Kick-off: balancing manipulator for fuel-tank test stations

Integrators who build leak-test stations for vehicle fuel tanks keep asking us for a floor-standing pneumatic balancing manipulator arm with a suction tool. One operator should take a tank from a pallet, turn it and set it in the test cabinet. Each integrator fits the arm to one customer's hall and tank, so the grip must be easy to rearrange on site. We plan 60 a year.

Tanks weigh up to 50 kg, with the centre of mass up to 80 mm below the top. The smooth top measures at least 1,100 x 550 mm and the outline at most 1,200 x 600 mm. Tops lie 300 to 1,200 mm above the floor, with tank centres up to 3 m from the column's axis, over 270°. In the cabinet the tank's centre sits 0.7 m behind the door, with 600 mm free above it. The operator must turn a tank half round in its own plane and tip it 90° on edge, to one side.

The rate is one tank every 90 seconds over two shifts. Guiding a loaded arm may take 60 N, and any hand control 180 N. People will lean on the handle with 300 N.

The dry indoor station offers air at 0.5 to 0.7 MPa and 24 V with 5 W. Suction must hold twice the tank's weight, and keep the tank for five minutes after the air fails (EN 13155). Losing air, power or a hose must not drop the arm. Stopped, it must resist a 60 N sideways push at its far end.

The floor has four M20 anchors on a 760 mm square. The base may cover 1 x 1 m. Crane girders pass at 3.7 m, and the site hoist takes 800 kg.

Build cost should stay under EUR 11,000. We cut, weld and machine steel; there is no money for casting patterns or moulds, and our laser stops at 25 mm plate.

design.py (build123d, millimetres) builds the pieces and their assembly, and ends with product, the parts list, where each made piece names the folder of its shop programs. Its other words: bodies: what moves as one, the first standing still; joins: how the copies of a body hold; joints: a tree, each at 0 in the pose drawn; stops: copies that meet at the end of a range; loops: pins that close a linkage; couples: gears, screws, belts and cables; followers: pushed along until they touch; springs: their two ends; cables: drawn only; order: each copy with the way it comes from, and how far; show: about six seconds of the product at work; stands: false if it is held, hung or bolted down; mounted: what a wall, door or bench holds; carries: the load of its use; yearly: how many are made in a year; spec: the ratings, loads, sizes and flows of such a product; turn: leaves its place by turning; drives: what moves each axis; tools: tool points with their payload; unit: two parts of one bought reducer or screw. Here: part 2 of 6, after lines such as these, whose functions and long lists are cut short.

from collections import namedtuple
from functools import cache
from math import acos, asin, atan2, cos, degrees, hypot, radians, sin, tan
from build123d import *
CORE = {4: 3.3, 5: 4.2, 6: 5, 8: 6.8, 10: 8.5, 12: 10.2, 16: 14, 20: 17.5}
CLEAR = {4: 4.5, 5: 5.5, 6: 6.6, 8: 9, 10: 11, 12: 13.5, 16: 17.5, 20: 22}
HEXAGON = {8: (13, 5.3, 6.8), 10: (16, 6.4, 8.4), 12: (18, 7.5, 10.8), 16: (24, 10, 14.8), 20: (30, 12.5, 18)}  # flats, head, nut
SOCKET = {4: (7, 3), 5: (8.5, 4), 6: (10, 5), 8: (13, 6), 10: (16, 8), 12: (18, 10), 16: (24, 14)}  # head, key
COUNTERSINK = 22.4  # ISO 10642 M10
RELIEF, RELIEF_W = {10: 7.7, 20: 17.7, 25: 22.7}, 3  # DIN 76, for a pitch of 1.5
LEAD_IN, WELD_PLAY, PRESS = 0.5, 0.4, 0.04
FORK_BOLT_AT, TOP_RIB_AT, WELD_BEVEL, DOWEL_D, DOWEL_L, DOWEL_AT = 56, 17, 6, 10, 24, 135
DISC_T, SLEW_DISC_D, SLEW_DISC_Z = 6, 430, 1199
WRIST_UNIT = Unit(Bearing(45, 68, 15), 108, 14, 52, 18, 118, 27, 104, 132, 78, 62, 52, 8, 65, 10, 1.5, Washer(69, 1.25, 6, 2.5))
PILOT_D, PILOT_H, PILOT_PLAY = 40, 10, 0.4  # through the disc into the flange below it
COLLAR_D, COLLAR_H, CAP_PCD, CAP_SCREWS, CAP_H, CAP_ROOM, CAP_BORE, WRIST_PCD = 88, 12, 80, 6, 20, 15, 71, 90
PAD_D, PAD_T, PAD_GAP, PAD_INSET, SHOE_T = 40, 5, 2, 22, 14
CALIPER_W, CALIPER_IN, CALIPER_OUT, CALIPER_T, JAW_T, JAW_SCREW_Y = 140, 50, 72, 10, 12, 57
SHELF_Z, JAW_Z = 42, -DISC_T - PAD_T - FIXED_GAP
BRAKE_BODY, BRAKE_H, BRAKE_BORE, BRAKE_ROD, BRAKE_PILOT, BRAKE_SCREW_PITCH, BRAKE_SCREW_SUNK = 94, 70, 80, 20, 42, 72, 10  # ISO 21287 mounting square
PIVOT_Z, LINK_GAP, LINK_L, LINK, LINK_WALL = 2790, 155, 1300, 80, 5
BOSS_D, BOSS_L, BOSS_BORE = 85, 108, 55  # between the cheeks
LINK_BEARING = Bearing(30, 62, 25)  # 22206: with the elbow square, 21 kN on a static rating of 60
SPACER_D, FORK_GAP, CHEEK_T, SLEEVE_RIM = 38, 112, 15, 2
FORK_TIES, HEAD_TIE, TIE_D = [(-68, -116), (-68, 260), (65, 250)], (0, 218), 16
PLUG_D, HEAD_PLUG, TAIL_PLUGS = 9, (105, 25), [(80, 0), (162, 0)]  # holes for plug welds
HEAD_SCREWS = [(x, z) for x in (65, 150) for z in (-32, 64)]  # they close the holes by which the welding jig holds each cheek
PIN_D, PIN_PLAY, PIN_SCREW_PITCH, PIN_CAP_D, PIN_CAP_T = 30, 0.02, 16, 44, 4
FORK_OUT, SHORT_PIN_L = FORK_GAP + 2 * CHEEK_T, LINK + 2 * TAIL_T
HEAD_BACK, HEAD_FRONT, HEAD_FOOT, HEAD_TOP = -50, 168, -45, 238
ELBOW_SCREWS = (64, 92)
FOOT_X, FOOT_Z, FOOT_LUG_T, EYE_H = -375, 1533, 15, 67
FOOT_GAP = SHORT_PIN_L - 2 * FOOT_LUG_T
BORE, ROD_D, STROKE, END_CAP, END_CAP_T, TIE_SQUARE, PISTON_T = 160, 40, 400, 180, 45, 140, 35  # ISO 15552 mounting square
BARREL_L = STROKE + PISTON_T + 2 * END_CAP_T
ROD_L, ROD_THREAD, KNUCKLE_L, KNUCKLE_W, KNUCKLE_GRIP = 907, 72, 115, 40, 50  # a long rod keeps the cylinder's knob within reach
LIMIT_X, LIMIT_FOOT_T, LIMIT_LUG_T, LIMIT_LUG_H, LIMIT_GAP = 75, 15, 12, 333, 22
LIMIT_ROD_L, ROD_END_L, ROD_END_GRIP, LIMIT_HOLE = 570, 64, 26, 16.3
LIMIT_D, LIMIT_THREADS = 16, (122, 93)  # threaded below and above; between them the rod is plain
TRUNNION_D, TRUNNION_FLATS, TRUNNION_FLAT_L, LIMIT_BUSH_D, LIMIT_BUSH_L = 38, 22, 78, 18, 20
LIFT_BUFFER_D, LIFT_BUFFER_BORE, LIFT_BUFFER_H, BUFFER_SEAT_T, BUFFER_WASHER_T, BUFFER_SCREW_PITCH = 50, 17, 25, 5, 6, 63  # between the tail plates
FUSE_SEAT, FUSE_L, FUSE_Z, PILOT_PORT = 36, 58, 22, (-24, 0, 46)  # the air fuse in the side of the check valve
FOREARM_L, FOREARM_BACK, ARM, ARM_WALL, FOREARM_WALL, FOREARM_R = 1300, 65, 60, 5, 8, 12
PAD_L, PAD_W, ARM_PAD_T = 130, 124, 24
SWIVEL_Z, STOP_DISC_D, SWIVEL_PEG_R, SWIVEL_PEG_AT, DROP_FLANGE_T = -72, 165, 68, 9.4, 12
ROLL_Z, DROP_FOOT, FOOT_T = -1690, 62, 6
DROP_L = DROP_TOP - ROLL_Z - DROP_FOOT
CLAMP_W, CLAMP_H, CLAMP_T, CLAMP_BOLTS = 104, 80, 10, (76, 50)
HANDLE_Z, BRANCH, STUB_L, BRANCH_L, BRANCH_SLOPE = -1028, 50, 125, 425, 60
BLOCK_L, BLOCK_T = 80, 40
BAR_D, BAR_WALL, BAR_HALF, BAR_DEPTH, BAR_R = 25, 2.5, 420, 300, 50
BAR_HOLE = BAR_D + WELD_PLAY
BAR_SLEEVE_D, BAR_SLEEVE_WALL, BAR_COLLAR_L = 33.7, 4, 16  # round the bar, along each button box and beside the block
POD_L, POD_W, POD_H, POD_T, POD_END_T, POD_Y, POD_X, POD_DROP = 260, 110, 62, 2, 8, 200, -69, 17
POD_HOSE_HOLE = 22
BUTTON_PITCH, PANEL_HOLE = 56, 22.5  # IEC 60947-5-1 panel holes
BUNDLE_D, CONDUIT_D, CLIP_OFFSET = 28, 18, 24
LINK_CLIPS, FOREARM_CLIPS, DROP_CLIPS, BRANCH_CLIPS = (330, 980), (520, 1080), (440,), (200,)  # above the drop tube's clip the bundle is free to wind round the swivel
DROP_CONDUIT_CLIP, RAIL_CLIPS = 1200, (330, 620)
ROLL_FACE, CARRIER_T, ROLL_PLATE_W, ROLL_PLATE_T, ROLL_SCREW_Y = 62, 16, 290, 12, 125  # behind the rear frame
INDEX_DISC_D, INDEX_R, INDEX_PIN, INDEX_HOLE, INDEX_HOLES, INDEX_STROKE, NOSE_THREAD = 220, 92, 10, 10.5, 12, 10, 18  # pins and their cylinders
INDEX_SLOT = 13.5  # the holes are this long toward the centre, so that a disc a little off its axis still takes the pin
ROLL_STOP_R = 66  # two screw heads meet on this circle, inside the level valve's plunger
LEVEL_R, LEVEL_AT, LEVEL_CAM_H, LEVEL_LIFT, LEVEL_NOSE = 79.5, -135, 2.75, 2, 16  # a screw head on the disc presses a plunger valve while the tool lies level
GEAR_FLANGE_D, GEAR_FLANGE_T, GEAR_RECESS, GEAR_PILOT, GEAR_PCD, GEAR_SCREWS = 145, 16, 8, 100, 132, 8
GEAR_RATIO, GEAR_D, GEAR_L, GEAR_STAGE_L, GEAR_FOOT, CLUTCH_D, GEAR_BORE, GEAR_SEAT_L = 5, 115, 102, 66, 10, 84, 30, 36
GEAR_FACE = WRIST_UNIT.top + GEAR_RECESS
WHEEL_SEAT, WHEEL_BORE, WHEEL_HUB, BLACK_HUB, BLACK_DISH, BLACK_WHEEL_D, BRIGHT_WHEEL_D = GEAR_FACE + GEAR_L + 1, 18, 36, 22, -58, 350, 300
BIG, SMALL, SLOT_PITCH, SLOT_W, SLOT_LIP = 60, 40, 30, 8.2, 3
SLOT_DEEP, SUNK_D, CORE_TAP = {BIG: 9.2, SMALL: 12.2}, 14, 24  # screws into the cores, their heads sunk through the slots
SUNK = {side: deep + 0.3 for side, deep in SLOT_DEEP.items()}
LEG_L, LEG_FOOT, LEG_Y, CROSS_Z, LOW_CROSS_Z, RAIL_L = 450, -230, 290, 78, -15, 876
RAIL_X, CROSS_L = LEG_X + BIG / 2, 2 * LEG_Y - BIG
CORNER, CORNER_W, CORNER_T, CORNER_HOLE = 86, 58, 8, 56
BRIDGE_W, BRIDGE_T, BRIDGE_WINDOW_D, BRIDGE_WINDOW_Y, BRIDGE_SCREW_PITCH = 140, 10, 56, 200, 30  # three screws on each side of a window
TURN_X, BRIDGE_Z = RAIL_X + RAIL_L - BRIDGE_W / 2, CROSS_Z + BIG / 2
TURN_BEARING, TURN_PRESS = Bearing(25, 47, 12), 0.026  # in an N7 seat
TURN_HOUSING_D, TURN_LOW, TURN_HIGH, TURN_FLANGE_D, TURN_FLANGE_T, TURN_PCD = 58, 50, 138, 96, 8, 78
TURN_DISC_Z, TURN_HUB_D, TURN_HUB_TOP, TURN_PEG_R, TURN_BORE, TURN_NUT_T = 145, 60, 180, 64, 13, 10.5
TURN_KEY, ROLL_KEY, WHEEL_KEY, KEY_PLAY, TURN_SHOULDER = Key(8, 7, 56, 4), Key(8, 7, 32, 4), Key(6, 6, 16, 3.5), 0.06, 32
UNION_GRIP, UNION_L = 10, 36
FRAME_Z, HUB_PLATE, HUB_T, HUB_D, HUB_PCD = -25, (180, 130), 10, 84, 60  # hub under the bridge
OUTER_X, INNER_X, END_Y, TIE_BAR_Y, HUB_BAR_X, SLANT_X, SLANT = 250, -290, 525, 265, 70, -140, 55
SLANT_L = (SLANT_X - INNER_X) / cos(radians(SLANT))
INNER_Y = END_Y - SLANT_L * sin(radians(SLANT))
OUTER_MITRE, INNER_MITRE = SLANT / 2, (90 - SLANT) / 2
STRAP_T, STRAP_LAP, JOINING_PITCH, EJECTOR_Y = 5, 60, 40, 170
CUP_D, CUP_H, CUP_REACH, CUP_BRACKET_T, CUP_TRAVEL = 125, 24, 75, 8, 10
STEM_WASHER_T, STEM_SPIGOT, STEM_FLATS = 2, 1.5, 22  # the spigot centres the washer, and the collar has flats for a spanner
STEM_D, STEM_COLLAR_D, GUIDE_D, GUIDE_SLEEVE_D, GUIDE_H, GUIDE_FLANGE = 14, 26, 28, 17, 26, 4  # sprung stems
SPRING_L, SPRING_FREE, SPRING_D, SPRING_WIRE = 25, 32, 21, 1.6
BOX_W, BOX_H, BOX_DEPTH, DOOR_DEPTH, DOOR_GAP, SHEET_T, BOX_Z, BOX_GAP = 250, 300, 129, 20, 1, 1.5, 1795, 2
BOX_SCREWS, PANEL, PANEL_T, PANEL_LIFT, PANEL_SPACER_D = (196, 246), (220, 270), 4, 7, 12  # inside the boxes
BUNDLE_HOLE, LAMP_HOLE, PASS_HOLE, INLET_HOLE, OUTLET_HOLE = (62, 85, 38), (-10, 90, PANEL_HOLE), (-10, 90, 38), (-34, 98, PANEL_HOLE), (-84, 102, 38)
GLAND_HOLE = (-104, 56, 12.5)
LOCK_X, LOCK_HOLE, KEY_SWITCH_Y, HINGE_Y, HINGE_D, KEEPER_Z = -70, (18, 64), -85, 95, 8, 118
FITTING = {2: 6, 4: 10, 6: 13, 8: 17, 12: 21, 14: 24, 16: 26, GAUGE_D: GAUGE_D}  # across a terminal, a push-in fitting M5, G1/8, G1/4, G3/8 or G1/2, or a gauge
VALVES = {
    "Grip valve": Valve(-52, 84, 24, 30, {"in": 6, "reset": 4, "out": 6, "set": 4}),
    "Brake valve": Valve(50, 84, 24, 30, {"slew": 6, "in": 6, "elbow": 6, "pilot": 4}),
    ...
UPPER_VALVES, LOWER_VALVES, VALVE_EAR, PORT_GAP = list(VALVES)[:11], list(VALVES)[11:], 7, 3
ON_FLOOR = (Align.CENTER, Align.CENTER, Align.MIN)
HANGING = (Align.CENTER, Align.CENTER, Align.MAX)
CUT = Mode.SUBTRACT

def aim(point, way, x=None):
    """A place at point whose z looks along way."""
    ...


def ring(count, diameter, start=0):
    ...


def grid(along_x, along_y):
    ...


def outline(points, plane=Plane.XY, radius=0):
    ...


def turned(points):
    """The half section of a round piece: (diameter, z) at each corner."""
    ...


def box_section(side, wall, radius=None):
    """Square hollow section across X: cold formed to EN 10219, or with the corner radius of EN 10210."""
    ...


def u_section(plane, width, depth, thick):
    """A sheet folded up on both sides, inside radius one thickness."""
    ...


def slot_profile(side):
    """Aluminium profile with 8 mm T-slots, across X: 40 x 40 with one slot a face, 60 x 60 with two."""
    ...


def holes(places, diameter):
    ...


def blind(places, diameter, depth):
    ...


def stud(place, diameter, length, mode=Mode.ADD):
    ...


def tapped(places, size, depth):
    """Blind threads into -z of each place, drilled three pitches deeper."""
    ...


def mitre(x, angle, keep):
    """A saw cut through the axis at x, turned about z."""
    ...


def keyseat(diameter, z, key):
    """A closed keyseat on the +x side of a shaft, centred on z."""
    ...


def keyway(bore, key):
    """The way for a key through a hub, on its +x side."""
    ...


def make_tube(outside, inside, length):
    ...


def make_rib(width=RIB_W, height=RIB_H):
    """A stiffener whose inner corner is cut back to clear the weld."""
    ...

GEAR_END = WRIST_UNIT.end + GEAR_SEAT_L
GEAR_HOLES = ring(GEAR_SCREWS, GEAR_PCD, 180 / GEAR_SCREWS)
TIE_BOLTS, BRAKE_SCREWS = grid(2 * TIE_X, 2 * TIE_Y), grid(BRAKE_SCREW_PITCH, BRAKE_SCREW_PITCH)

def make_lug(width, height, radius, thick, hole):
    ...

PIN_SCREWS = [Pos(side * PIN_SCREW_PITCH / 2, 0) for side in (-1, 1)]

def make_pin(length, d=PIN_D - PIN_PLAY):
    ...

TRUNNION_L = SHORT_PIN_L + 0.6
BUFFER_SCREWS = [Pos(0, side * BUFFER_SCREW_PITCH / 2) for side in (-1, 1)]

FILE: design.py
def make_trunnion():
    """Turns in the tail; the limit rod slides through its bush, and two flats carry the buffers' seats."""
    with BuildPart() as piece:
        add(make_pin(TRUNNION_L, TRUNNION_D - 0.06))
        with Locations((0, TRUNNION_FLATS / 2 + 5, 0), (0, -TRUNNION_FLATS / 2 - 5, 0)):
            Box(TRUNNION_D, 10, TRUNNION_FLAT_L, mode=CUT)
        holes([aim((0, 0, 0), (0, 1, 0))], LIMIT_BUSH_D)
        holes([aim((0, 0, place.position.Y), (0, 1, 0)) for place in BUFFER_SCREWS], 5)
    return piece.part


def make_buffer_seat():
    """Screwed on once the trunnion lies in the tail; it bears the whole face of a buffer."""
    with BuildPart() as piece:
        with BuildSketch():
            RectangleRounded(LIFT_BUFFER_D + 2, TRUNNION_FLAT_L - 2, 12)
        extrude(amount=BUFFER_SEAT_T)
        holes([(0, 0)], CLEAR[LIMIT_D])
        holes(BUFFER_SCREWS, CLEAR[5])
    return piece.part


def make_buffer_washer():
    """The face of a buffer, which the limit rod's nuts meet."""
    return make_tube(LIFT_BUFFER_D, CLEAR[LIMIT_D], BUFFER_WASHER_T)


def make_pin_cap():
    with BuildPart() as piece:
        Cylinder(PIN_CAP_D / 2, PIN_CAP_T, align=ON_FLOOR)
        holes(PIN_SCREWS, CLEAR[6])
    return piece.part


def make_inner_spacer():
    """Its belly fills the boss, so that it lies in line for the pin; its noses touch the inner rings only."""
    length, belly, bore = BOSS_L - 2 * LINK_BEARING.width, BOSS_BORE - 0.6, PIN_D + 0.8
    end = [(bore, 1), (bore + 2, 0), (SPACER_D, 0), (SPACER_D, 2), (belly - 2, 2), (belly, 3)]
    with BuildPart() as piece:
        revolve(turned(end + [(d, length - z) for d, z in end[::-1]]), Axis.Z)
    return piece.part


SLEEVE_L = (FORK_OUT - BOSS_L) / 2


def make_side_spacer():
    """A rimmed sleeve that goes in through the cheek from outside, once the link lies loose in the fork; its nose bears on the inner ring."""
    d, top = SPACER_D - PIN_PLAY, SLEEVE_L + SLEEVE_RIM
    with BuildPart() as piece:
        revolve(turned([(PIN_D + 1, 0), (d - 1, 0), (d, LEAD_IN), (d, SLEEVE_L), (PIN_CAP_D, SLEEVE_L), (PIN_CAP_D, top), (PIN_D + 2, top), (PIN_D, top - 1), (PIN_D, LEAD_IN)]), Axis.Z)
    return piece.part


def make_knuckle_spacer():
    return make_tube(SPACER_D, PIN_D + 0.3, (LINK - KNUCKLE_W) / 2 - 0.2)


def make_head_cheek():
    with BuildPart() as piece:
        with BuildSketch() as sketch:
            with BuildLine():
                Polyline((HEAD_FRONT, 76), (HEAD_FRONT, HEAD_FOOT), (HEAD_BACK, HEAD_FOOT), (HEAD_BACK, HEAD_TOP), (46, HEAD_TOP), (50, 190))
                RadiusArc((50, 190), (HEAD_FRONT, 76), -170)
            make_face()
            fillet(sketch.vertices().group_by(Axis.Y)[-1], 22)
            fillet(sketch.vertices().group_by(Axis.Y)[0], 8)
        extrude(amount=CHEEK_T)
        holes([(0, 0), (0, LINK_GAP)], SPACER_D)
        holes([HEAD_TIE, HEAD_PLUG], PLUG_D)
        holes(HEAD_SCREWS, 6)
    return piece.part


def make_limiter_foot():
    with BuildPart() as piece:
        with BuildSketch():
            RectangleRounded(50, END_CAP, 8)
        extrude(amount=LIMIT_FOOT_T)
        holes([(TIE_SQUARE / 2 - LIMIT_X, side * TIE_SQUARE / 2) for side in (-1, 1)], CLEAR[16])
    return piece.part


def make_limiter_lug():
    return make_lug(42, LIMIT_LUG_H, 19, LIMIT_LUG_T, LIMIT_HOLE)


def make_limit_rod():
    with BuildPart() as piece:
        Cylinder(LIMIT_D / 2, LIMIT_ROD_L, align=HANGING)
    return piece.part


# ================================================================ forearm, drop tube and handle
def make_forearm():
    with BuildPart() as piece:
        extrude(Pos(-FOREARM_BACK, 0, 0) * box_section(ARM, FOREARM_WALL, FOREARM_R), amount=FOREARM_BACK + FOREARM_L)
        holes([(FOREARM_L, 0)], WRIST_UNIT.housing)
        blind([(x, CLIP_OFFSET / 2, ARM / 2) for x in FOREARM_CLIPS], 5, FOREARM_WALL)
    return piece.part


def make_forearm_end():
    with BuildPart() as piece:
        with BuildSketch():
            RectangleRounded(ARM - 4, ARM - 4, FOREARM_R - 2)
        extrude(amount=3)
    return piece.part


def make_forearm_pad():
    with BuildPart() as piece:
        with BuildSketch():
            RectangleRounded(PAD_L, PAD_W, 8)
        extrude(amount=ARM_PAD_T)
        holes([(0, 0)], PILOT_D)
        holes(grid(*ELBOW_SCREWS), CLEAR[12])
    return piece.part


def make_forearm_rib():
    return make_rib(28, 48)


def make_drop_tube():
    with BuildPart() as piece:
        extrude(box_section(ARM, ARM_WALL), amount=DROP_L)
        blind([(x, -CLIP_OFFSET / 2, ARM / 2) for x in DROP_CLIPS] + [aim((DROP_CONDUIT_CLIP, ARM / 2, -CLIP_OFFSET / 2), (0, 1, 0))], 5, ARM_WALL)
    return piece.part


def make_drop_flange():
    with BuildPart() as piece:
        Cylinder(WRIST_UNIT.flange / 2 + 2, DROP_FLANGE_T, align=ON_FLOOR)
        holes([(0, 0)], PILOT_D)
        holes(ring(4, WRIST_PCD), CLEAR[10])
    return piece.part


def make_drop_foot():
    """Closes the tube; its lip stands under the clamp, so the tool cannot slide off."""
    with BuildPart() as piece:
        extrude(outline([(-ARM / 2 - CLAMP_T, -ARM / 2), (ARM / 2 - 2, -ARM / 2), (ARM / 2 - 2, ARM / 2), (-ARM / 2 - CLAMP_T, ARM / 2)], radius=4), amount=FOOT_T)
    return piece.part


def make_clamp_plate(hole=CLEAR[10]):
    with BuildPart() as piece:
        with BuildSketch():
            RectangleRounded(CLAMP_W, CLAMP_H, 6)
        extrude(amount=CLAMP_T)
        holes(grid(*CLAMP_BOLTS), hole)
    return piece.part


def make_branch_plate():
    return make_clamp_plate(10)


def make_branch_stub():
    with BuildPart() as piece:
        extrude(box_section(BRANCH, ARM_WALL), amount=STUB_L + BRANCH)
        mitre(STUB_L, -BRANCH_SLOPE / 2, Keep.BOTTOM)
    return piece.part


def make_branch():
    with BuildPart() as piece:
        extrude(Pos(-BRANCH, 0, 0) * box_section(BRANCH, ARM_WALL), amount=BRANCH + BRANCH_L)
        mitre(0, BRANCH_SLOPE / 2, Keep.TOP)
        blind([aim((x, -BRANCH / 2, CLIP_OFFSET / 2), (0, -1, 0)) for x in BRANCH_CLIPS], 5, ARM_WALL)
    return piece.part


def make_handle_block():
    with BuildPart() as piece:
        Box(BLOCK_T, BRANCH, BLOCK_L)
        holes([(0, 0)], BAR_HOLE)
    return piece.part


def make_handlebar():
    """Half of the loop; the two meet in the block and are butt welded behind."""
    with BuildPart() as piece:
        with BuildLine() as path:
            FilletPolyline((0, 0), (BAR_HALF, 0), (BAR_HALF, BAR_DEPTH), (0, BAR_DEPTH), radius=BAR_R)
        with BuildSketch(Plane.YZ):
            Circle(BAR_D / 2)
            Circle(BAR_D / 2 - BAR_WALL, mode=CUT)
        sweep(path=path.wire())
    return piece.part


def make_bar_sleeve(length=POD_L - 2 * POD_END_T):
    """Joins the two eyes of a button box."""
    return make_tube(BAR_SLEEVE_D, BAR_SLEEVE_D - 2 * BAR_SLEEVE_WALL, length)


def make_bar_collar():
    return make_bar_sleeve(BAR_COLLAR_L)


def make_button_box():
    """The folded trough of a button box."""
    with BuildPart() as piece:
        extrude(u_section(Plane.XZ, POD_W, POD_H, POD_T), amount=POD_L / 2, both=True)
    return piece.part


POD_SCREW_X, POD_WEB_X = (POD_X - POD_W / 2 + 14, POD_X + POD_W / 2 - 32), -34


def make_button_box_end(hose=0):
    """An end wall of a button box, with the eye that hangs on the handlebar; the origin is on the bar."""
    front, back, low = POD_X + POD_W / 2 - POD_T, POD_X - POD_W / 2 + POD_T, -POD_DROP - POD_H + POD_T
    with BuildPart() as piece:
        with BuildSketch() as sketch:
            Polygon((back, low), (front, low), (front, -POD_DROP), (0, -POD_DROP), (-12, 10), (POD_WEB_X, -POD_DROP), (back, -POD_DROP), align=None)
            fillet(sketch.vertices().group_by(Axis.Y)[0], POD_T + 1)
            Circle(BAR_D / 2 + 7)
        extrude(amount=POD_END_T)
        holes([(0, 0)], BAR_HOLE)
        if hose:
            holes([(POD_X, -POD_DROP - POD_H / 2)], hose)
        tapped([aim((x, -POD_DROP, POD_END_T / 2), (0, 1, 0)) for x in POD_SCREW_X], 4, 8)
    return piece.part


def make_button_box_inner_end():
    return make_button_box_end(POD_HOSE_HOLE)


POD_END_Y = POD_L / 2 - POD_END_T / 2
LID_SCREWS = [Pos(x, side * POD_END_Y) for x in POD_SCREW_X for side in (-1, 1)]
BUTTONS = [Pos(POD_X - 5, (k - 1.5) * BUTTON_PITCH) for k in range(4)]


def make_button_lid():
    front, back, notch = POD_X + POD_W / 2, POD_X - POD_W / 2, POD_WEB_X - 2
    half = [(back, POD_L / 2), (notch, POD_L / 2), (notch, POD_L / 2 - POD_END_T - 5), (front, POD_L / 2 - POD_END_T - 5)]
    with BuildPart() as piece:
        extrude(outline([(x, -y) for x, y in half] + half[::-1], radius=1.5), amount=POD_T)
        holes(LID_SCREWS, CLEAR[4])
        holes(BUTTONS, PANEL_HOLE)
    return piece.part


# ================================================================ tool
ROLL_CLAMP_Z = DROP_FOOT + CLAMP_H / 2
ROLL_SCREWS = [Pos(i * ROLL_SCREW_Y, z + k * SLOT_PITCH / 2) for z in (CROSS_Z, LOW_CROSS_Z) for i in (-1, 1) for k in (-1, 1)]
LEVEL_SPOT = Rot(0, 0, LEVEL_AT) * Pos(LEVEL_R, 0)


def make_roll_carrier():
    half = [(26, -INDEX_R - 24), (CLAMP_W / 2 + 24, -62), (CLAMP_W / 2 + 8, 40), (CLAMP_W / 2, DROP_FOOT + CLAMP_H)]
    with BuildPart() as piece:
        extrude(outline(half + [(-x, y) for x, y in half[::-1]], radius=6), amount=CARRIER_T)
        holes([(0, 0)], COLLAR_D + WELD_PLAY)
        holes([Pos(0, ROLL_CLAMP_Z) * place for place in grid(*CLAMP_BOLTS)], 10)
        holes([(0, -INDEX_R)], 22)
        holes([(0, -ROLL_STOP_R)], 8)
        holes([LEVEL_SPOT], LEVEL_NOSE)
    return piece.part


def make_index_disc(bore, stop_r, stop_d):
    with BuildPart() as piece:
        Cylinder(INDEX_DISC_D / 2, DISC_T, align=ON_FLOOR)
        holes([(0, 0)], bore)
        with BuildSketch():
            with PolarLocations(INDEX_R, INDEX_HOLES):
                SlotOverall(INDEX_SLOT, INDEX_HOLE)
        extrude(amount=DISC_T, mode=CUT)
        holes([(stop_r, 0)], stop_d)
    return piece.part


def make_roll_disc():
    with BuildPart() as piece:
        add(make_index_disc(WRIST_UNIT.flange + 2, -ROLL_STOP_R, CLEAR[8]))
        holes([LEVEL_SPOT], CLEAR[5])
    return piece.part


def make_turn_disc():
    return make_index_disc(TURN_HUB_D + WELD_PLAY, TURN_PEG_R, CLEAR[10])


def make_roll_plate():
    """Its screws to the spindle are countersunk, as the lower cross bar lies over them."""
    half, low, high = ROLL_PLATE_W / 2, -WRIST_UNIT.flange / 2 - 10, INDEX_DISC_D / 2 + 6
    with BuildPart() as piece:
        extrude(outline([(-half, low), (half, low), (half, high), (-half, high)], radius=10), amount=ROLL_PLATE_T)
        holes([(0, 0)], PILOT_D)
        with Locations(*[Pos(0, 0, ROLL_PLATE_T) * place for place in ring(4, WRIST_PCD, 45)]):
            CounterSinkHole(CLEAR[10] / 2, COUNTERSINK / 2, counter_sink_angle=90)
        holes([(-ROLL_STOP_R, 0)], 8)
        holes([LEVEL_SPOT], 5)
        holes(ROLL_SCREWS, CLEAR[8])
    return piece.part


def make_bar(side, length, start=0, end=0, cross=(), sunk=(), taps=(), cores=((0, 0),)):
    """A length of profile along X: mitres at its ends, plain and counterbored holes across it, and its cores tapped M8 at the ends named."""
    with BuildPart() as piece:
        extrude(Pos(-side * bool(start), 0, 0) * slot_profile(side), amount=length + side * (bool(start) + bool(end)))
        if start:
            mitre(0, start, Keep.TOP)
        if end:
            mitre(length, end, Keep.BOTTOM)
        if cross:
            holes([aim((x, 0, 0), (0, 1, 0)) for x in cross], CLEAR[8])
        if sunk:
            holes(sunk, CLEAR[8])
            blind(sunk, SUNK_D, SUNK[side])
        if taps:
            blind([aim((x, y, z), (1 if x else -1, 0, 0)) for x in taps for y, z in cores], 8, CORE_TAP)
    return piece.part


BRIDGE_BAR_X = (BRIDGE_W - SMALL) / 2
OUTER_L, TIE_BAR_L, HUB_BAR_L, END_BAR_L = 2 * END_Y + SMALL, OUTER_X - INNER_X - SMALL, 2 * TIE_BAR_Y - SMALL, OUTER_X - SMALL / 2 - SLANT_X


SLOTS = (-SLOT_PITCH / 2, SLOT_PITCH / 2)
# Through a leg: into the upper cores of its rail, and from either side into the lower cores of both cross bars.
RAIL_SCREWS = [aim((CROSS_Z + SLOTS[1] - LEG_FOOT, y, BIG / 2), (0, 0, 1)) for y in SLOTS]
CROSS_SCREWS = {side: [aim((z + SLOTS[0] - LEG_FOOT, side * BIG / 2, at), (0, side, 0)) for z in (CROSS_Z, LOW_CROSS_Z) for at in SLOTS] for side in (1, -1)}


def outer_face(*places):
    return [aim((x, -SMALL / 2, 0), (0, -1, 0)) for x in places]


def make_leg():
    return make_bar(BIG, LEG_L, sunk=RAIL_SCREWS + CROSS_SCREWS[1] + CROSS_SCREWS[-1])


def make_cross_bar():
    return make_bar(BIG, CROSS_L, taps=(0, CROSS_L), cores=[(y, SLOTS[0]) for y in SLOTS])


def make_rail():
    return make_bar(BIG, RAIL_L, cross=[TURN_X - RAIL_X + side * BRIDGE_BAR_X for side in (-1, 1)], taps=(0,), cores=[(y, SLOTS[1]) for y in SLOTS])


def make_bridge_bar():
    return make_bar(SMALL, CROSS_L, taps=(0, CROSS_L))


def make_outer_bar():
    return make_bar(SMALL, OUTER_L, sunk=outer_face(*[OUTER_L / 2 + y for y in (-END_Y, -TIE_BAR_Y, TIE_BAR_Y, END_Y)]))


def make_end_bar():
    return make_bar(SMALL, END_BAR_L, end=-OUTER_MITRE, taps=(0,))


def make_slant_bar():
    return make_bar(SMALL, SLANT_L, start=OUTER_MITRE, end=-INNER_MITRE)


def make_inner_bar():
    return make_bar(SMALL, 2 * INNER_Y, start=INNER_MITRE, end=-INNER_MITRE, sunk=outer_face(INNER_Y - TIE_BAR_Y, INNER_Y + TIE_BAR_Y))


def make_tie_bar():
    return make_bar(SMALL, TIE_BAR_L, sunk=outer_face(*[OUTER_X - SMALL / 2 + side * HUB_BAR_X for side in (-1, 1)]), taps=(0, TIE_BAR_L))


def make_hub_bar():
    return make_bar(SMALL, HUB_BAR_L, taps=(0, HUB_BAR_L))


# The strap's screws, each turned along the slot of its bar: end bar, slant bar twice, inner bar.
STRAP_SCREWS = [Pos(SLANT_X + STRAP_LAP - 18, END_Y), *[Pos(SLANT_X, END_Y) * Rot(0, 0, SLANT) * Pos(-along, 0) for along in (45, SLANT_L - 45)], Pos(INNER_X, INNER_Y - STRAP_LAP - 10) * Rot(0, 0, 90)]


def make_corner_strap():
    half, near, far = SMALL / 2 - 2, tan(radians(OUTER_MITRE)), tan(radians(INNER_MITRE))
    sides = [[(SLANT_X + STRAP_LAP, END_Y + s), (SLANT_X - s * near, END_Y + s), (INNER_X - s, INNER_Y + s * far), (INNER_X - s, INNER_Y - STRAP_LAP - 28)] for s in (half, -half)]
    with BuildPart() as piece:
        extrude(outline(sides[0] + sides[1][::-1], radius=4), amount=STRAP_T)
        holes(STRAP_SCREWS, CLEAR[8])
    return piece.part


# Three screws in the outer bar, and one in the bar that meets it.
JOINING_SCREWS = [*[Pos(0, -k * JOINING_PITCH) * Rot(0, 0, 90) for k in range(3)], Pos(-JOINING_PITCH, 0)]


def make_joining_plate():
    half = SMALL / 2 - 2
    across, along = JOINING_PITCH + half, 2 * JOINING_PITCH + half
    with BuildPart() as piece:
        extrude(outline([(half, half), (-across, half), (-across, -half), (-half, -along), (half, -along)], radius=4), amount=STRAP_T)
        holes(JOINING_SCREWS, CLEAR[8])
    return piece.part


BRIDGE_SCREWS = [Pos(i * BRIDGE_BAR_X, j * BRIDGE_WINDOW_Y + k * BRIDGE_SCREW_PITCH) * Rot(0, 0, 90) for i in (-1, 1) for j in (-1, 1) for k in (-1, 0, 1)]
HUB_SCREWS = [place * Rot(0, 0, 90) for place in grid(2 * HUB_BAR_X, HUB_PLATE[1] - 30)]


def make_bridge_plate():
    with BuildPart() as piece:
        with BuildSketch():
            RectangleRounded(BRIDGE_W, CROSS_L - 1, 3)
        extrude(amount=BRIDGE_T)
        holes([(0, 0)], TURN_HOUSING_D + 0.4)
        holes([(0, -BRIDGE_WINDOW_Y), (0, BRIDGE_WINDOW_Y)], BRIDGE_WINDOW_D)
        holes(BRIDGE_SCREWS, CLEAR[8])
        holes(ring(4, TURN_PCD, 45), 6)
        holes([(0, INDEX_R)], 22)
        holes([(0, -TURN_PEG_R)], CLEAR[10])
    return piece.part


def make_turn_housing():
    seat, width, top = TURN_BEARING.outside - TURN_PRESS, TURN_BEARING.width, BRIDGE_Z + TURN_FLANGE_T
    with BuildPart() as piece:
        revolve(turned([(TURN_HOUSING_D - 2, TURN_LOW), (TURN_HOUSING_D, TURN_LOW + 1), (TURN_HOUSING_D, BRIDGE_Z), (TURN_FLANGE_D, BRIDGE_Z), (TURN_FLANGE_D, top), (TURN_HOUSING_D, top), (TURN_HOUSING_D, TURN_HIGH),
                        (seat + 1, TURN_HIGH), (seat, TURN_HIGH - LEAD_IN), (seat, TURN_HIGH - width), (seat - 5, TURN_HIGH - width),
                        (seat - 5, TURN_LOW + width), (seat, TURN_LOW + width), (seat, TURN_LOW + LEAD_IN), (seat + 1, TURN_LOW)]), Axis.Z)
        holes(ring(4, TURN_PCD, 45), CLEAR[6])
    return piece.part


TURN_NUT_Z = TURN_HUB_TOP + WHEEL_HUB
TURN_KEY_Z, TURN_RELIEF, SHAFT_TOP = (TURN_DISC_Z + TURN_NUT_Z) / 2 - 2, (TURN_NUT_Z - 1 - RELIEF_W, TURN_NUT_Z - 1), TURN_NUT_Z + TURN_NUT_T + 2 + UNION_GRIP
SHAFT_SPIGOT = 28


def make_turn_shaft():
    """Hollow, for the tubes to the ejectors; its spigot is welded into the flange from both sides."""
    d, foot, neck, (low, high) = TURN_BEARING.bore, FRAME_Z + HUB_T + 3, FRAME_Z + 2 * HUB_T, TURN_RELIEF
    with BuildPart() as piece:
        revolve(turned([(TURN_BORE, foot + 1.5), (TURN_BORE + 3, foot), (SHAFT_SPIGOT - 1, foot), (SHAFT_SPIGOT, foot + LEAD_IN), (SHAFT_SPIGOT, neck), (TURN_SHOULDER, neck), (TURN_SHOULDER, TURN_LOW), (d, TURN_LOW),
                        (d, low), (RELIEF[d], low), (RELIEF[d], high), (d, high), (d, SHAFT_TOP - 1), (d - 2, SHAFT_TOP), (TURN_BORE + 3, SHAFT_TOP), (TURN_BORE, SHAFT_TOP - 1.5)]), Axis.Z)
        keyseat(d, TURN_KEY_Z, TURN_KEY)
    return piece.part


def make_shaft_flange():
    with BuildPart() as piece:
        Cylinder(HUB_D / 2, HUB_T, align=ON_FLOOR)
        holes([(0, 0)], SHAFT_SPIGOT + WELD_PLAY)
        holes(ring(4, HUB_PCD, 45), CLEAR[8])
    return piece.part


def make_turn_spacer():
    return make_tube(TURN_SHOULDER, TURN_BEARING.bore + 0.3, TURN_HIGH - TURN_LOW - 2 * TURN_BEARING.width)


def make_turn_hub():
    bore = TURN_BEARING.bore + 0.04
    with BuildPart() as piece:
        revolve(turned([(bore + 1, TURN_HIGH), (TURN_SHOULDER, TURN_HIGH), (TURN_SHOULDER, TURN_HIGH + 2), (TURN_HUB_D, TURN_HIGH + 2), (TURN_HUB_D, TURN_HUB_TOP - 2), (TURN_HUB_D - 4, TURN_HUB_TOP),
                        (bore, TURN_HUB_TOP), (bore, TURN_HIGH + LEAD_IN)]), Axis.Z)
        keyway(TURN_BEARING.bore, TURN_KEY)
    return piece.part


def make_hub_plate():
    with BuildPart() as piece:
        with BuildSketch():
            RectangleRounded(*HUB_PLATE, 6)
        extrude(amount=HUB_T)
        holes([(0, 0)], 24)
        holes(ring(4, HUB_PCD, 45), 8)
        holes(HUB_SCREWS, CLEAR[8])
    return piece.part


CUP_SCREWS = [Pos(side * 17, 0) for side in (-1, 1)]


def make_cup_bracket():
    with BuildPart() as piece:
        extrude(outline([(-32, 18), (-32, -18), (-20, -CUP_REACH - 20), (20, -CUP_REACH - 20), (32, -18), (32, 18)], radius=8), amount=CUP_BRACKET_T)
        holes(CUP_SCREWS, CLEAR[8])
        holes([(0, -CUP_REACH)], 20.5)
    return piece.part


STEM_COLLAR = -GUIDE_FLANGE - SPRING_L
CUP_Z, STEM_TOP, STEM_BORE, STEM_TAP = STEM_COLLAR - 6, GUIDE_H + 16, 5, 6


def make_cup_guide():
    """Its sleeve centres the spring and ends the stem's travel."""
    bore, sleeve = STEM_D, STEM_COLLAR + CUP_TRAVEL
    with BuildPart() as piece:
        revolve(turned([(bore, sleeve), (GUIDE_SLEEVE_D, sleeve), (GUIDE_SLEEVE_D, -GUIDE_FLANGE), (GUIDE_D, -GUIDE_FLANGE), (GUIDE_D, 0),
                        (RELIEF[20], 0), (RELIEF[20], RELIEF_W), (20, RELIEF_W), (20, GUIDE_H - 1), (18, GUIDE_H), (bore, GUIDE_H)]), Axis.Z)
    return piece.part


def make_cup_stem():
    """Bored through for the vacuum."""
    d, low, spigot, top = STEM_D - 0.06, CUP_Z - 13, GUIDE_H + STEM_SPIGOT, STEM_TOP
    with BuildPart() as piece:
        revolve(turned([(CORE[5], 0), (STEM_BORE, 0), (STEM_BORE, low), (8, low), (10, low + 1), (10, CUP_Z - RELIEF_W), (RELIEF[10], CUP_Z - RELIEF_W), (RELIEF[10], CUP_Z), (STEM_COLLAR_D, CUP_Z), (STEM_COLLAR_D, STEM_COLLAR),
                        (d, STEM_COLLAR), (d, GUIDE_H), (10, GUIDE_H), (10, spigot), (RELIEF[10], spigot), (RELIEF[10], spigot + RELIEF_W), (10, spigot + RELIEF_W), (10, top - 1), (8, top), (CORE[5], top)]), Axis.Z)
        Box(2 * STEM_COLLAR_D, STEM_FLATS, 4 * top, mode=Mode.INTERSECT)
        blind([(0, 0, top)], 5, STEM_TAP)
    return piece.part


def make_cup_spring():
    return make_tube(SPRING_D, SPRING_D - 2 * SPRING_WIRE, SPRING_L)


# ================================================================ control boxes
LOCK_SCREWS = [Pos(0, side * (LOCK_HOLE[1] / 2 + 7)) for side in (-1, 1)]


def make_tray(depth):
    with BuildPart() as piece:
        extrude(u_section(Plane.XZ, BOX_W, depth, SHEET_T), amount=BOX_H / 2 - 2 * SHEET_T, both=True)
        extrude(u_section(Plane.YZ, BOX_H, depth, SHEET_T), amount=BOX_W / 2 - 2 * SHEET_T, both=True)
    return piece.part


def wall_place(hole, side):
    """On the outside of a box's top (1) or bottom (-1) wall, looking in."""
    return aim((hole[0], side * BOX_H / 2, hole[1]), (0, -side, 0))


UPPER_WALLS = {1: (BUNDLE_HOLE, LAMP_HOLE), -1: (PASS_HOLE,)}
LOWER_WALLS = {1: (PASS_HOLE,), -1: (INLET_HOLE, OUTLET_HOLE, GLAND_HOLE)}


def make_box(walls):
    with BuildPart() as piece:
        add(make_tray(BOX_DEPTH))
        holes(grid(*BOX_SCREWS), CLEAR[6])
        for side, openings in walls.items():
            for hole in openings:
                stud(wall_place(hole, side), hole[2], SHEET_T, CUT)
    return piece.part


def make_upper_box():
    return make_box(UPPER_WALLS)


def make_lower_box():
    return make_box(LOWER_WALLS)


def make_lower_door():
    """Lies on its face: x is mirrored against the box."""
    with BuildPart() as piece:
        add(make_tray(DOOR_DEPTH))
        with Locations((-LOCK_X, 0)):
            Box(*LOCK_HOLE, 4 * SHEET_T, mode=CUT)
        holes([Pos(-LOCK_X, 0) * place for place in LOCK_SCREWS], CLEAR[4])
    return piece.part


def make_upper_door():
    with BuildPart() as piece:
        add(make_lower_door())
        holes([(0, KEY_SWITCH_Y)], PANEL_HOLE)
    return piece.part


def make_lock_keeper():
    with BuildPart() as piece:
        extrude(outline([(0, -22), (14, -12), (14, 12), (0, 22)]), amount=PANEL_T)
    return piece.part


def valve_width(name):
    """Wide enough for its fittings side by side."""
    return max(sum(FITTING[d] + PORT_GAP for d in VALVES[name].ports.values()) + PORT_GAP, VALVES[name].width)


def valve_screws(name):
    x, y, *_ = VALVES[name]
    return [Pos(x + side * (valve_width(name) / 2 + VALVE_EAR), y) for side in (-1, 1)]


def make_panel(valves):
    with BuildPart() as piece:
        with BuildSketch():
            RectangleRounded(*PANEL, 6)
        extrude(amount=PANEL_T)
        holes(grid(*BOX_SCREWS), CLEAR[6])
        holes([place for name in valves for place in valve_screws(name)], 4)
    return piece.part


def make_upper_panel():
    return make_panel(UPPER_VALVES)


def make_lower_panel():
    return make_panel(LOWER_VALVES)


def make_panel_spacer():
    return make_tube(PANEL_SPACER_D, CLEAR[6], PANEL_LIFT)


# ================================================================ bought parts
def hexagon(flats, height, z=0):
    with BuildSketch(Plane.XY.offset(z)) as sketch:
        RegularPolygon(flats / 2, 6, major_radius=False)
    extrude(sketch.sketch, amount=height)


@cache
def make_hex_bolt(size, length):
    with BuildPart() as piece:
        Cylinder(size / 2, length, align=HANGING)
        hexagon(*HEXAGON[size][:2])
    return piece.part

@cache
def make_nut(size, flats=None, height=None):
    with BuildPart() as piece:
        hexagon(flats or HEXAGON[size][0], height or HEXAGON[size][2])
        Hole(size / 2)
    return piece.part


@cache
def make_nylon_nut(size):
    flats, _, height = HEXAGON[size]
    with BuildPart() as piece:
        hexagon(flats, height)
        stud((0, 0, height), 0.9 * flats, 0.3 * size)
        Hole(size / 2)
    return piece.part


@cache
def make_cap_screw(size, length):
    head, key = SOCKET[size]
    with BuildPart() as piece:
        revolve(turned([(0, -length), (size, -length), (size, 0), (head, 0), (head, size), (0, size)]), Axis.Z)
        with BuildSketch(Plane.XY.offset(size)):
            RegularPolygon(key / 2, 6, major_radius=False)
        extrude(amount=-0.55 * size, mode=CUT)
    return piece.part


@cache
def make_button_screw(size, length):
    head, high, key = {4: (7.6, 2.2, 2.5), 5: (9.5, 2.75, 3), 6: (10.5, 3.3, 4), 8: (14, 4.4, 5)}[size]
    with BuildPart() as piece:
        revolve(turned([(0, -length), (size, -length), (size, 0), (head, 0), (head, 0.15 * high), (0.8 * head, 0.62 * high), (0.45 * head, high), (0, high)]), Axis.Z)
        with BuildSketch(Plane.XY.offset(high)):
            RegularPolygon(key / 2, 6, major_radius=False)
        extrude(amount=-0.6 * high, mode=CUT)
    return piece.part


def make_countersunk_screw(length):
    """M10; the top of its head is z = 0."""
    with BuildPart() as piece:
        revolve(turned([(0, -length), (10, -length), (10, (10 - COUNTERSINK) / 2), (COUNTERSINK, 0), (0, 0)]), Axis.Z)
        with BuildSketch():
            RegularPolygon(3, 6, major_radius=False)
        extrude(amount=-3.6, mode=CUT)
    return piece.part


def make_round(diameter, length):
    with BuildPart() as piece:
        Cylinder(diameter / 2, length, align=ON_FLOOR)
    return piece.part


def make_set_screw(size, length):
    """Its top face is z = 0."""
    with BuildPart() as piece:
        Cylinder(size / 2, length, align=HANGING)
        with BuildSketch():
            RegularPolygon(size / 4, 6, major_radius=False)
        extrude(amount=-0.6 * size, mode=CUT)
    return piece.part


def make_dowel():
    with BuildPart() as piece:
        revolve(turned([(0, 0), (DOWEL_D - 2, 0), (DOWEL_D, 1), (DOWEL_D, DOWEL_L - 1), (DOWEL_D - 2, DOWEL_L), (0, DOWEL_L)]), Axis.Z)
    return piece.part


@cache
def make_stop_buffer(buffer):
    """The face that it stands on is z = 0, and its stud points down."""
    with BuildPart() as piece:
        revolve(turned([(0, -buffer.stud), (buffer.thread, -buffer.stud), (buffer.thread, 0), (buffer.d, 0), (buffer.d, buffer.height - 1), (buffer.d - 2, buffer.height), (0, buffer.height)]), Axis.Z)
    return piece.part


def raceway(bearing, play):
    """The cone on which the rollers meet the cup."""
    bore, outside, width = bearing
    return [(bore + 0.78 * (outside - bore) + play, 3), (bore + 0.55 * (outside - bore) + play, width - 1)]


@cache
def make_cone(bearing):
    """Inner ring with its rollers; its back is z = 0."""
    rib = bearing.bore + 0.45 * (bearing.outside - bearing.bore)
    with BuildPart() as piece:
        revolve(turned([(bearing.bore, 1), (bearing.bore + 2, 0), (rib, 0), *raceway(bearing, 0), (bearing.bore, bearing.width - 1)]), Axis.Z)
    return piece.part


@cache
def make_cup(bearing):
    wide, narrow = raceway(bearing, 0.06)
    with BuildPart() as piece:
        revolve(turned([(bearing.outside, wide[1]), (bearing.outside, bearing.width - 1), (bearing.outside - 2, bearing.width), (narrow[0], bearing.width), narrow, wide]), Axis.Z)
    return piece.part


@cache
def make_ring(bearing, outer):
    bore, outside, width = bearing
    track, face = bore + 0.32 * (outside - bore) + 0.06 * outer, outside if outer else bore
    corner = face + (-1.2 if outer else 1.2)
    with BuildPart() as piece:
        revolve(turned([(corner, 0), (face, 0.6), (face, width - 0.6), (corner, width), (track, width), (track, 0.7 * width), (track - 2, width / 2), (track, 0.3 * width), (track, 0)]), Axis.Z)
    return piece.part


@cache
def make_seal(unit):
    lip, case, width = unit.seal, unit.bearing.outside, unit.seal_t
    with BuildPart() as piece:
        revolve(turned([(case, 0), (case, width), (case - 4, width), (case - 4, 2), (lip + 5, 2), (lip + 4, width - 1), (lip, width - 2), (lip + 2, 0)]), Axis.Z)
    return piece.part


@cache
def make_tab_washer(unit):
    """Of its seventeen outer tabs, one is bent into a slot of the nut."""
    radius, (outside, thick, tab, reach) = unit.bearing.bore / 2, unit.washer
    with BuildPart() as piece:
        with BuildSketch():
            Circle(unit.nut / 2)
            with PolarLocations(0, 16, 360 / 17, 360 * 16 / 17):
                Rectangle(outside / 2 - 0.1, 5, align=(Align.MIN, Align.CENTER))
            Circle(radius + 0.1, mode=CUT)
            with Locations((radius, 0)):
                Rectangle(2 * reach, tab)
        extrude(amount=thick)
        with Locations((unit.nut / 2 - 1.4, 0)):
            Box(thick, 5, 7, align=ON_FLOOR)
    return piece.part


@cache
def make_locknut(thread, outside, height):
    with BuildPart() as piece:
        revolve(turned([(thread, 0), (outside - 5, 0), (outside, 2), (outside, height), (thread, height)]), Axis.Z)
        with PolarLocations(outside / 2, 4):
            Box(5, 6, 2 * height, mode=CUT)
    return piece.part


def make_grease_nipple():
    with BuildPart() as piece:
        revolve(turned([(0, -6), (8, -6), (8, 0), (5, 0), (4, 8), (6.5, 10), (4, 13), (0, 13)]), Axis.Z)
        hexagon(10, 4)
    return piece.part


BRAKE_ROD_Z = PAD_GAP + PAD_T + SHOE_T
BRAKE_FOOT = SHELF_Z + CALIPER_T
BRAKE_PISTON_Z, BRAKE_PORT_Z = BRAKE_FOOT + 20, BRAKE_FOOT + 12


def make_brake_cylinder():
    """Its spring lies above the piston, and air under the piston lifts the shoe."""
    with BuildPart() as piece:
        with BuildSketch(Plane.XY.offset(BRAKE_FOOT)):
            RectangleRounded(BRAKE_BODY, BRAKE_BODY, 9)
        extrude(amount=BRAKE_H)
        stud((0, 0, BRAKE_FOOT - 4), BRAKE_PILOT - 0.1, 4)
        stud(aim((0, BRAKE_BODY / 2, BRAKE_PORT_Z), (0, 1, 0)), 13, 16)
        stud(aim((0, BRAKE_BODY / 2, BRAKE_FOOT + BRAKE_H - 12), (0, 1, 0)), 13, 8)  # the filter through which the spring's room breathes
        blind([(0, 0, BRAKE_PISTON_Z + 16)], BRAKE_BORE, 16 + 10)
        blind([(0, 0, BRAKE_PISTON_Z)], BRAKE_ROD + 0.06, BRAKE_H)
        holes(BRAKE_SCREWS, CLEAR[8])
        blind([Pos(0, 0, BRAKE_FOOT + BRAKE_H) * place for place in BRAKE_SCREWS], SUNK_D, BRAKE_SCREW_SUNK)
    return piece.part


def make_brake_piston():
    with BuildPart() as piece:
        stud((0, 0, BRAKE_ROD_Z), BRAKE_ROD, BRAKE_PISTON_Z - BRAKE_ROD_Z)
        stud((0, 0, BRAKE_PISTON_Z), BRAKE_BORE - 0.06, 16)
        blind([aim((0, 0, BRAKE_ROD_Z), (0, 0, -1))], 10, 18)
    return piece.part


CYLINDER_SCREWS = grid(TIE_SQUARE, TIE_SQUARE)
PORT_Z = (END_CAP_T / 2, BARREL_L - END_CAP_T / 2)


def make_lift_cylinder():
    with BuildPart() as piece:
        with BuildSketch(Plane.XY, Plane.XY.offset(BARREL_L - END_CAP_T)):
            RectangleRounded(END_CAP, END_CAP, 18)
        extrude(amount=END_CAP_T)
        stud((0, 0, END_CAP_T), BORE + 10, BARREL_L - 2 * END_CAP_T)
        for place in CYLINDER_SCREWS:
            stud(Pos(0, 0, END_CAP_T) * place, 16, BARREL_L - 2 * END_CAP_T)
        for place in CYLINDER_SCREWS[:2]:
            stud(Pos(0, 0, BARREL_L) * place, 16, 28)
        stud((0, 0, BARREL_L), 65, 35)
        blind([(0, 0, BARREL_L - END_CAP_T)], BORE, STROKE + PISTON_T)
        blind([(0, 0, BARREL_L + 35)], ROD_D + 0.06, 35 + END_CAP_T)
        blind([place * Rot(180, 0, 0) for place in CYLINDER_SCREWS] + [Pos(0, 0, BARREL_L) * place for place in CYLINDER_SCREWS[2:]], 16, 26)
        ports = [aim((0, END_CAP / 2, z), (0, 1, 0)) for z in PORT_Z]
        blind(ports, 26.44, 16)  # G3/4
        blind(ports, 16, 40)
        for z, way in zip(PORT_Z, (-1, 1)):
            blind([aim((0, END_CAP / 2 - 32, z), (0, 0, way))], 14, END_CAP_T / 2 + 1)
    return piece.part


def make_lift_rod():
    """Its origin is the threaded tip."""
    with BuildPart() as piece:
        revolve(turned([(0, 0), (36, 0), (36, -ROD_THREAD), (ROD_D, -ROD_THREAD), (ROD_D, PISTON_T - ROD_L), (BORE - 0.06, PISTON_T - ROD_L), (BORE - 0.06, -ROD_L), (0, -ROD_L)]), Axis.Z)
    return piece.part


def make_rear_eye():
    with BuildPart() as piece:
        with BuildSketch(Plane.XZ):
            Polygon((-66, EYE_H - 20), (-27, -14), (27, -14), (66, EYE_H - 20), align=None)
            Circle(31)
            Circle(PIN_D / 2 + 0.02, mode=CUT)
        extrude(amount=FOOT_GAP / 2 - 0.2, both=True)
        with BuildSketch(Plane.XY.offset(EYE_H)):
            RectangleRounded(END_CAP, END_CAP, 18)
            with Locations(*CYLINDER_SCREWS):
                Circle(CLEAR[16] / 2, mode=CUT)
        extrude(amount=-20)
    return piece.part


def make_rod_eye(eye, width, bore, shank, length, thread, deep):
    with BuildPart() as piece:
        with BuildSketch(Plane.XZ):
            Circle(eye / 2)
            Rectangle(0.8 * shank, 0.6 * eye + 2, align=(Align.CENTER, Align.MAX))
        extrude(amount=width / 2, both=True)
        stud((0, 0, -length), shank, length - 0.6 * eye)
        holes([aim((0, 0, 0), (0, 1, 0))], bore)
        blind([aim((0, 0, -length), (0, 0, -1))], thread, deep)
    return piece.part


def make_silencer():
    with BuildPart() as piece:
        revolve(turned([(14, -12), (26.44, -12), (26.44, 0), (32, 0), (32, 8), (26, 8), (18, 42), (0, 42), (0, 39), (14, 39)]), Axis.Z)
    return piece.part


def make_load_check_valve():
    with BuildPart() as piece:
        revolve(turned([(0, -12), (26.44, -12), (26.44, 0), (34, 0), (34, 40), (24, 40), (24, 54), (0, 54)]), Axis.Z)
        stud(aim((0, 0, FUSE_Z), (-1, 0, 0)), 28, FUSE_SEAT)
        stud(aim(PILOT_PORT, (1, 0, 0)), 7, -PILOT_PORT[0])
        stud((0, 0, 54), 12, 8)  # the knob that bleeds the cylinder
        blind([aim((0, 0, -12), (0, 0, -1))], 14, 42)
        blind([aim((-FUSE_SEAT, 0, FUSE_Z), (-1, 0, 0))], 12, FUSE_SEAT)
        blind([aim((-FUSE_SEAT, 0, FUSE_Z), (-1, 0, 0))], 20.96, 14)  # G1/2
    return piece.part


def make_air_fuse():
    """Its thread points to -z."""
    with BuildPart() as piece:
        revolve(turned([(0, -10), (20.96, -10), (20.96, 0), (FITTING[16], 0), (FITTING[16], FUSE_L - 3), (22, FUSE_L), (0, FUSE_L)]), Axis.Z)
        hexagon(27, 36)
        Hole(6)
    return piece.part


@cache
def make_hose_clip(hose):
    """A rubber-lined P-clip; its screw stands at the origin and the hose runs along x."""
    with BuildPart() as piece:
        with BuildSketch(Plane.YZ):
            with Locations((-7, 0)):
                Rectangle(CLIP_OFFSET + 7, 2, align=(Align.MIN, Align.MIN))
            with Locations((CLIP_OFFSET, hose / 2 + 3)):
                Circle(hose / 2 + 2.6)
                Circle(hose / 2 + 0.6, mode=CUT)
        extrude(amount=6, both=True)
        holes([(0, 0)], CLEAR[5])
    return piece.part


def make_handwheel(diameter, rim, dish, hub, hub_l, bore, key, knee=0):
    """Three spokes, which run level as far as the knee; the hub stands on z = 0."""
    reach, roots = diameter / 2 - rim / 2, [hub / 2 - 8] + [knee] * bool(knee)
    with BuildPart() as piece:
        with Locations((0, 0, dish)):
            Torus(reach, rim / 2)
        Cylinder(hub / 2, hub_l, align=ON_FLOOR)
        for turn in (50, 170, 290):
            with BuildSketch(Plane.XZ.rotated((0, 0, turn))):
                Polygon(*[(r, hub_l - 18) for r in roots], (reach, dish - 4), (reach, dish + 4), *[(r, hub_l - 5) for r in roots[::-1]], align=None)
            extrude(amount=0.45 * rim, both=True)
        holes([(0, 0)], bore)
        keyway(bore, key)
    return piece.part


def make_key(key):
    """Stands on the floor of its seat, along z, looking to +x."""
    with BuildPart() as piece:
        with BuildSketch(Plane.YZ):
            SlotOverall(key.length, key.width, rotation=90)
        extrude(amount=key.height)
    return piece.part


GEAR_TOP, GEAR_HUB, GEAR_NECK, GEAR_CARRIER, GEAR_CARRIER_T = GEAR_FACE + GEAR_L, 56, 28, 90, 12


def make_roll_gearbox():
    """The case: spigot and flange over the locknut, then the planetary stage, then the clutch."""
    spigot, pocket, foot, stage = GEAR_PILOT - 0.04, WRIST_UNIT.top + CAP_ROOM, GEAR_FACE + GEAR_FOOT, GEAR_FACE + GEAR_STAGE_L
    with BuildPart() as piece:
        revolve(turned([(CAP_BORE, GEAR_FACE - 5), (spigot - 1, GEAR_FACE - 5), (spigot, GEAR_FACE - 5 + LEAD_IN), (spigot, GEAR_FACE), (GEAR_FLANGE_D, GEAR_FACE), (GEAR_FLANGE_D, foot), (GEAR_D, foot),
                        (GEAR_D, stage - 3), (GEAR_D - 6, stage), (CLUTCH_D, stage), (CLUTCH_D, GEAR_TOP - 3), (CLUTCH_D - 6, GEAR_TOP),
                        (GEAR_NECK + 0.06, GEAR_TOP), (GEAR_NECK + 0.06, GEAR_END + 5), (GEAR_HUB + 0.06, GEAR_END + 5), (GEAR_HUB + 0.06, pocket), (CAP_BORE, pocket)]), Axis.Z)
        blind([(0, 0, GEAR_END + 1.1)], GEAR_CARRIER + 1, GEAR_CARRIER_T + 0.2)
        holes([Pos(0, 0, foot) * place for place in GEAR_HOLES], CLEAR[6])
    return piece.part


def make_roll_gear_output():
    """The planet carrier, which the case holds both ways, with its hollow hub."""
    with BuildPart() as piece:
        stud((0, 0, WRIST_UNIT.top + CAP_ROOM), GEAR_HUB, GEAR_END + 1 - WRIST_UNIT.top - CAP_ROOM)
        stud((0, 0, GEAR_END + 1 - GEAR_CARRIER_T), GEAR_CARRIER, GEAR_CARRIER_T)
        blind([(0, 0, GEAR_TOP)], GEAR_BORE, GEAR_L)
        keyway(GEAR_BORE, ROLL_KEY)
    return piece.part


def make_roll_gear_input():
    """It ends short of the wheel's hub, so that the washer clamps the wheel."""
    low, end = GEAR_END + 1.1, WHEEL_SEAT + BLACK_HUB - 1
    with BuildPart() as piece:
        revolve(turned([(0, low), (GEAR_HUB, low), (GEAR_HUB, GEAR_END + 4.9), (GEAR_NECK, GEAR_END + 4.9), (GEAR_NECK, WHEEL_SEAT), (WHEEL_BORE - 0.02, WHEEL_SEAT), (WHEEL_BORE - 0.02, end), (0, end)]), Axis.Z)
        keyseat(WHEEL_BORE, WHEEL_SEAT + BLACK_HUB / 2, WHEEL_KEY)
        blind([(0, 0, end)], 6, 14)
    return piece.part


def make_conduit_union():
    """Screws onto the turn shaft, whose end is z = 0; the conduit turns in its collar."""
    with BuildPart() as piece:
        revolve(turned([(TURN_BEARING.bore, -UNION_GRIP), (32, -UNION_GRIP), (32, 8), (27, 10), (27, UNION_L - UNION_GRIP - 2), (23, UNION_L - UNION_GRIP), (CONDUIT_D + 0.4, UNION_L - UNION_GRIP),
                        (CONDUIT_D + 0.4, 4), (TURN_BORE + 1, 4), (TURN_BORE + 1, 0), (TURN_BEARING.bore, 0)]), Axis.Z)
    return piece.part


def make_index_cylinder(nose):
    """Round-body cylinder, 25 bore, with a guide nose M22 x 1.5; its shoulder is z = 0."""
    with BuildPart() as piece:
        revolve(turned([(0, -62), (28, -62), (30, -60), (30, 0), (22, 0), (22, NOSE_THREAD), (21, NOSE_THREAD), (15, nose), (INDEX_PIN + 0.06, nose),
                        (INDEX_PIN + 0.06, -14), (25, -14), (25, -24 - INDEX_STROKE), (0, -24 - INDEX_STROKE)]), Axis.Z)
        stud(aim((0, 0, -50), (-1, 0, 0)), 10, 27)
    return piece.part


def make_index_pin(tip):
    with BuildPart() as piece:
        revolve(turned([(0, -24), (24.94, -24), (24.94, -14), (INDEX_PIN, -14), (INDEX_PIN, tip - 1), (INDEX_PIN - 2, tip), (0, tip)]), Axis.Z)
    return piece.part


@cache
def make_slot_nut(size=8):
    """The profile's face is z = 0 and its slot runs along x."""
    half = [(3.9, -1), (3.9, -SLOT_LIP), (7.9, -SLOT_LIP), (7.9, -5.2), (5.4, -7.7)]
    with BuildPart() as piece:
        extrude(outline([(-y, z) for y, z in half] + half[::-1], Plane.YZ), amount=9.5, both=True)
        Hole(size / 2)
    return piece.part


CORNER_SCREWS = [Pos(CORNER_HOLE, side * SLOT_PITCH / 2) for side in (-1, 1)] + [Pos(0, side * SLOT_PITCH / 2, CORNER_HOLE) * Rot(0, 90, 0) for side in (-1, 1)]
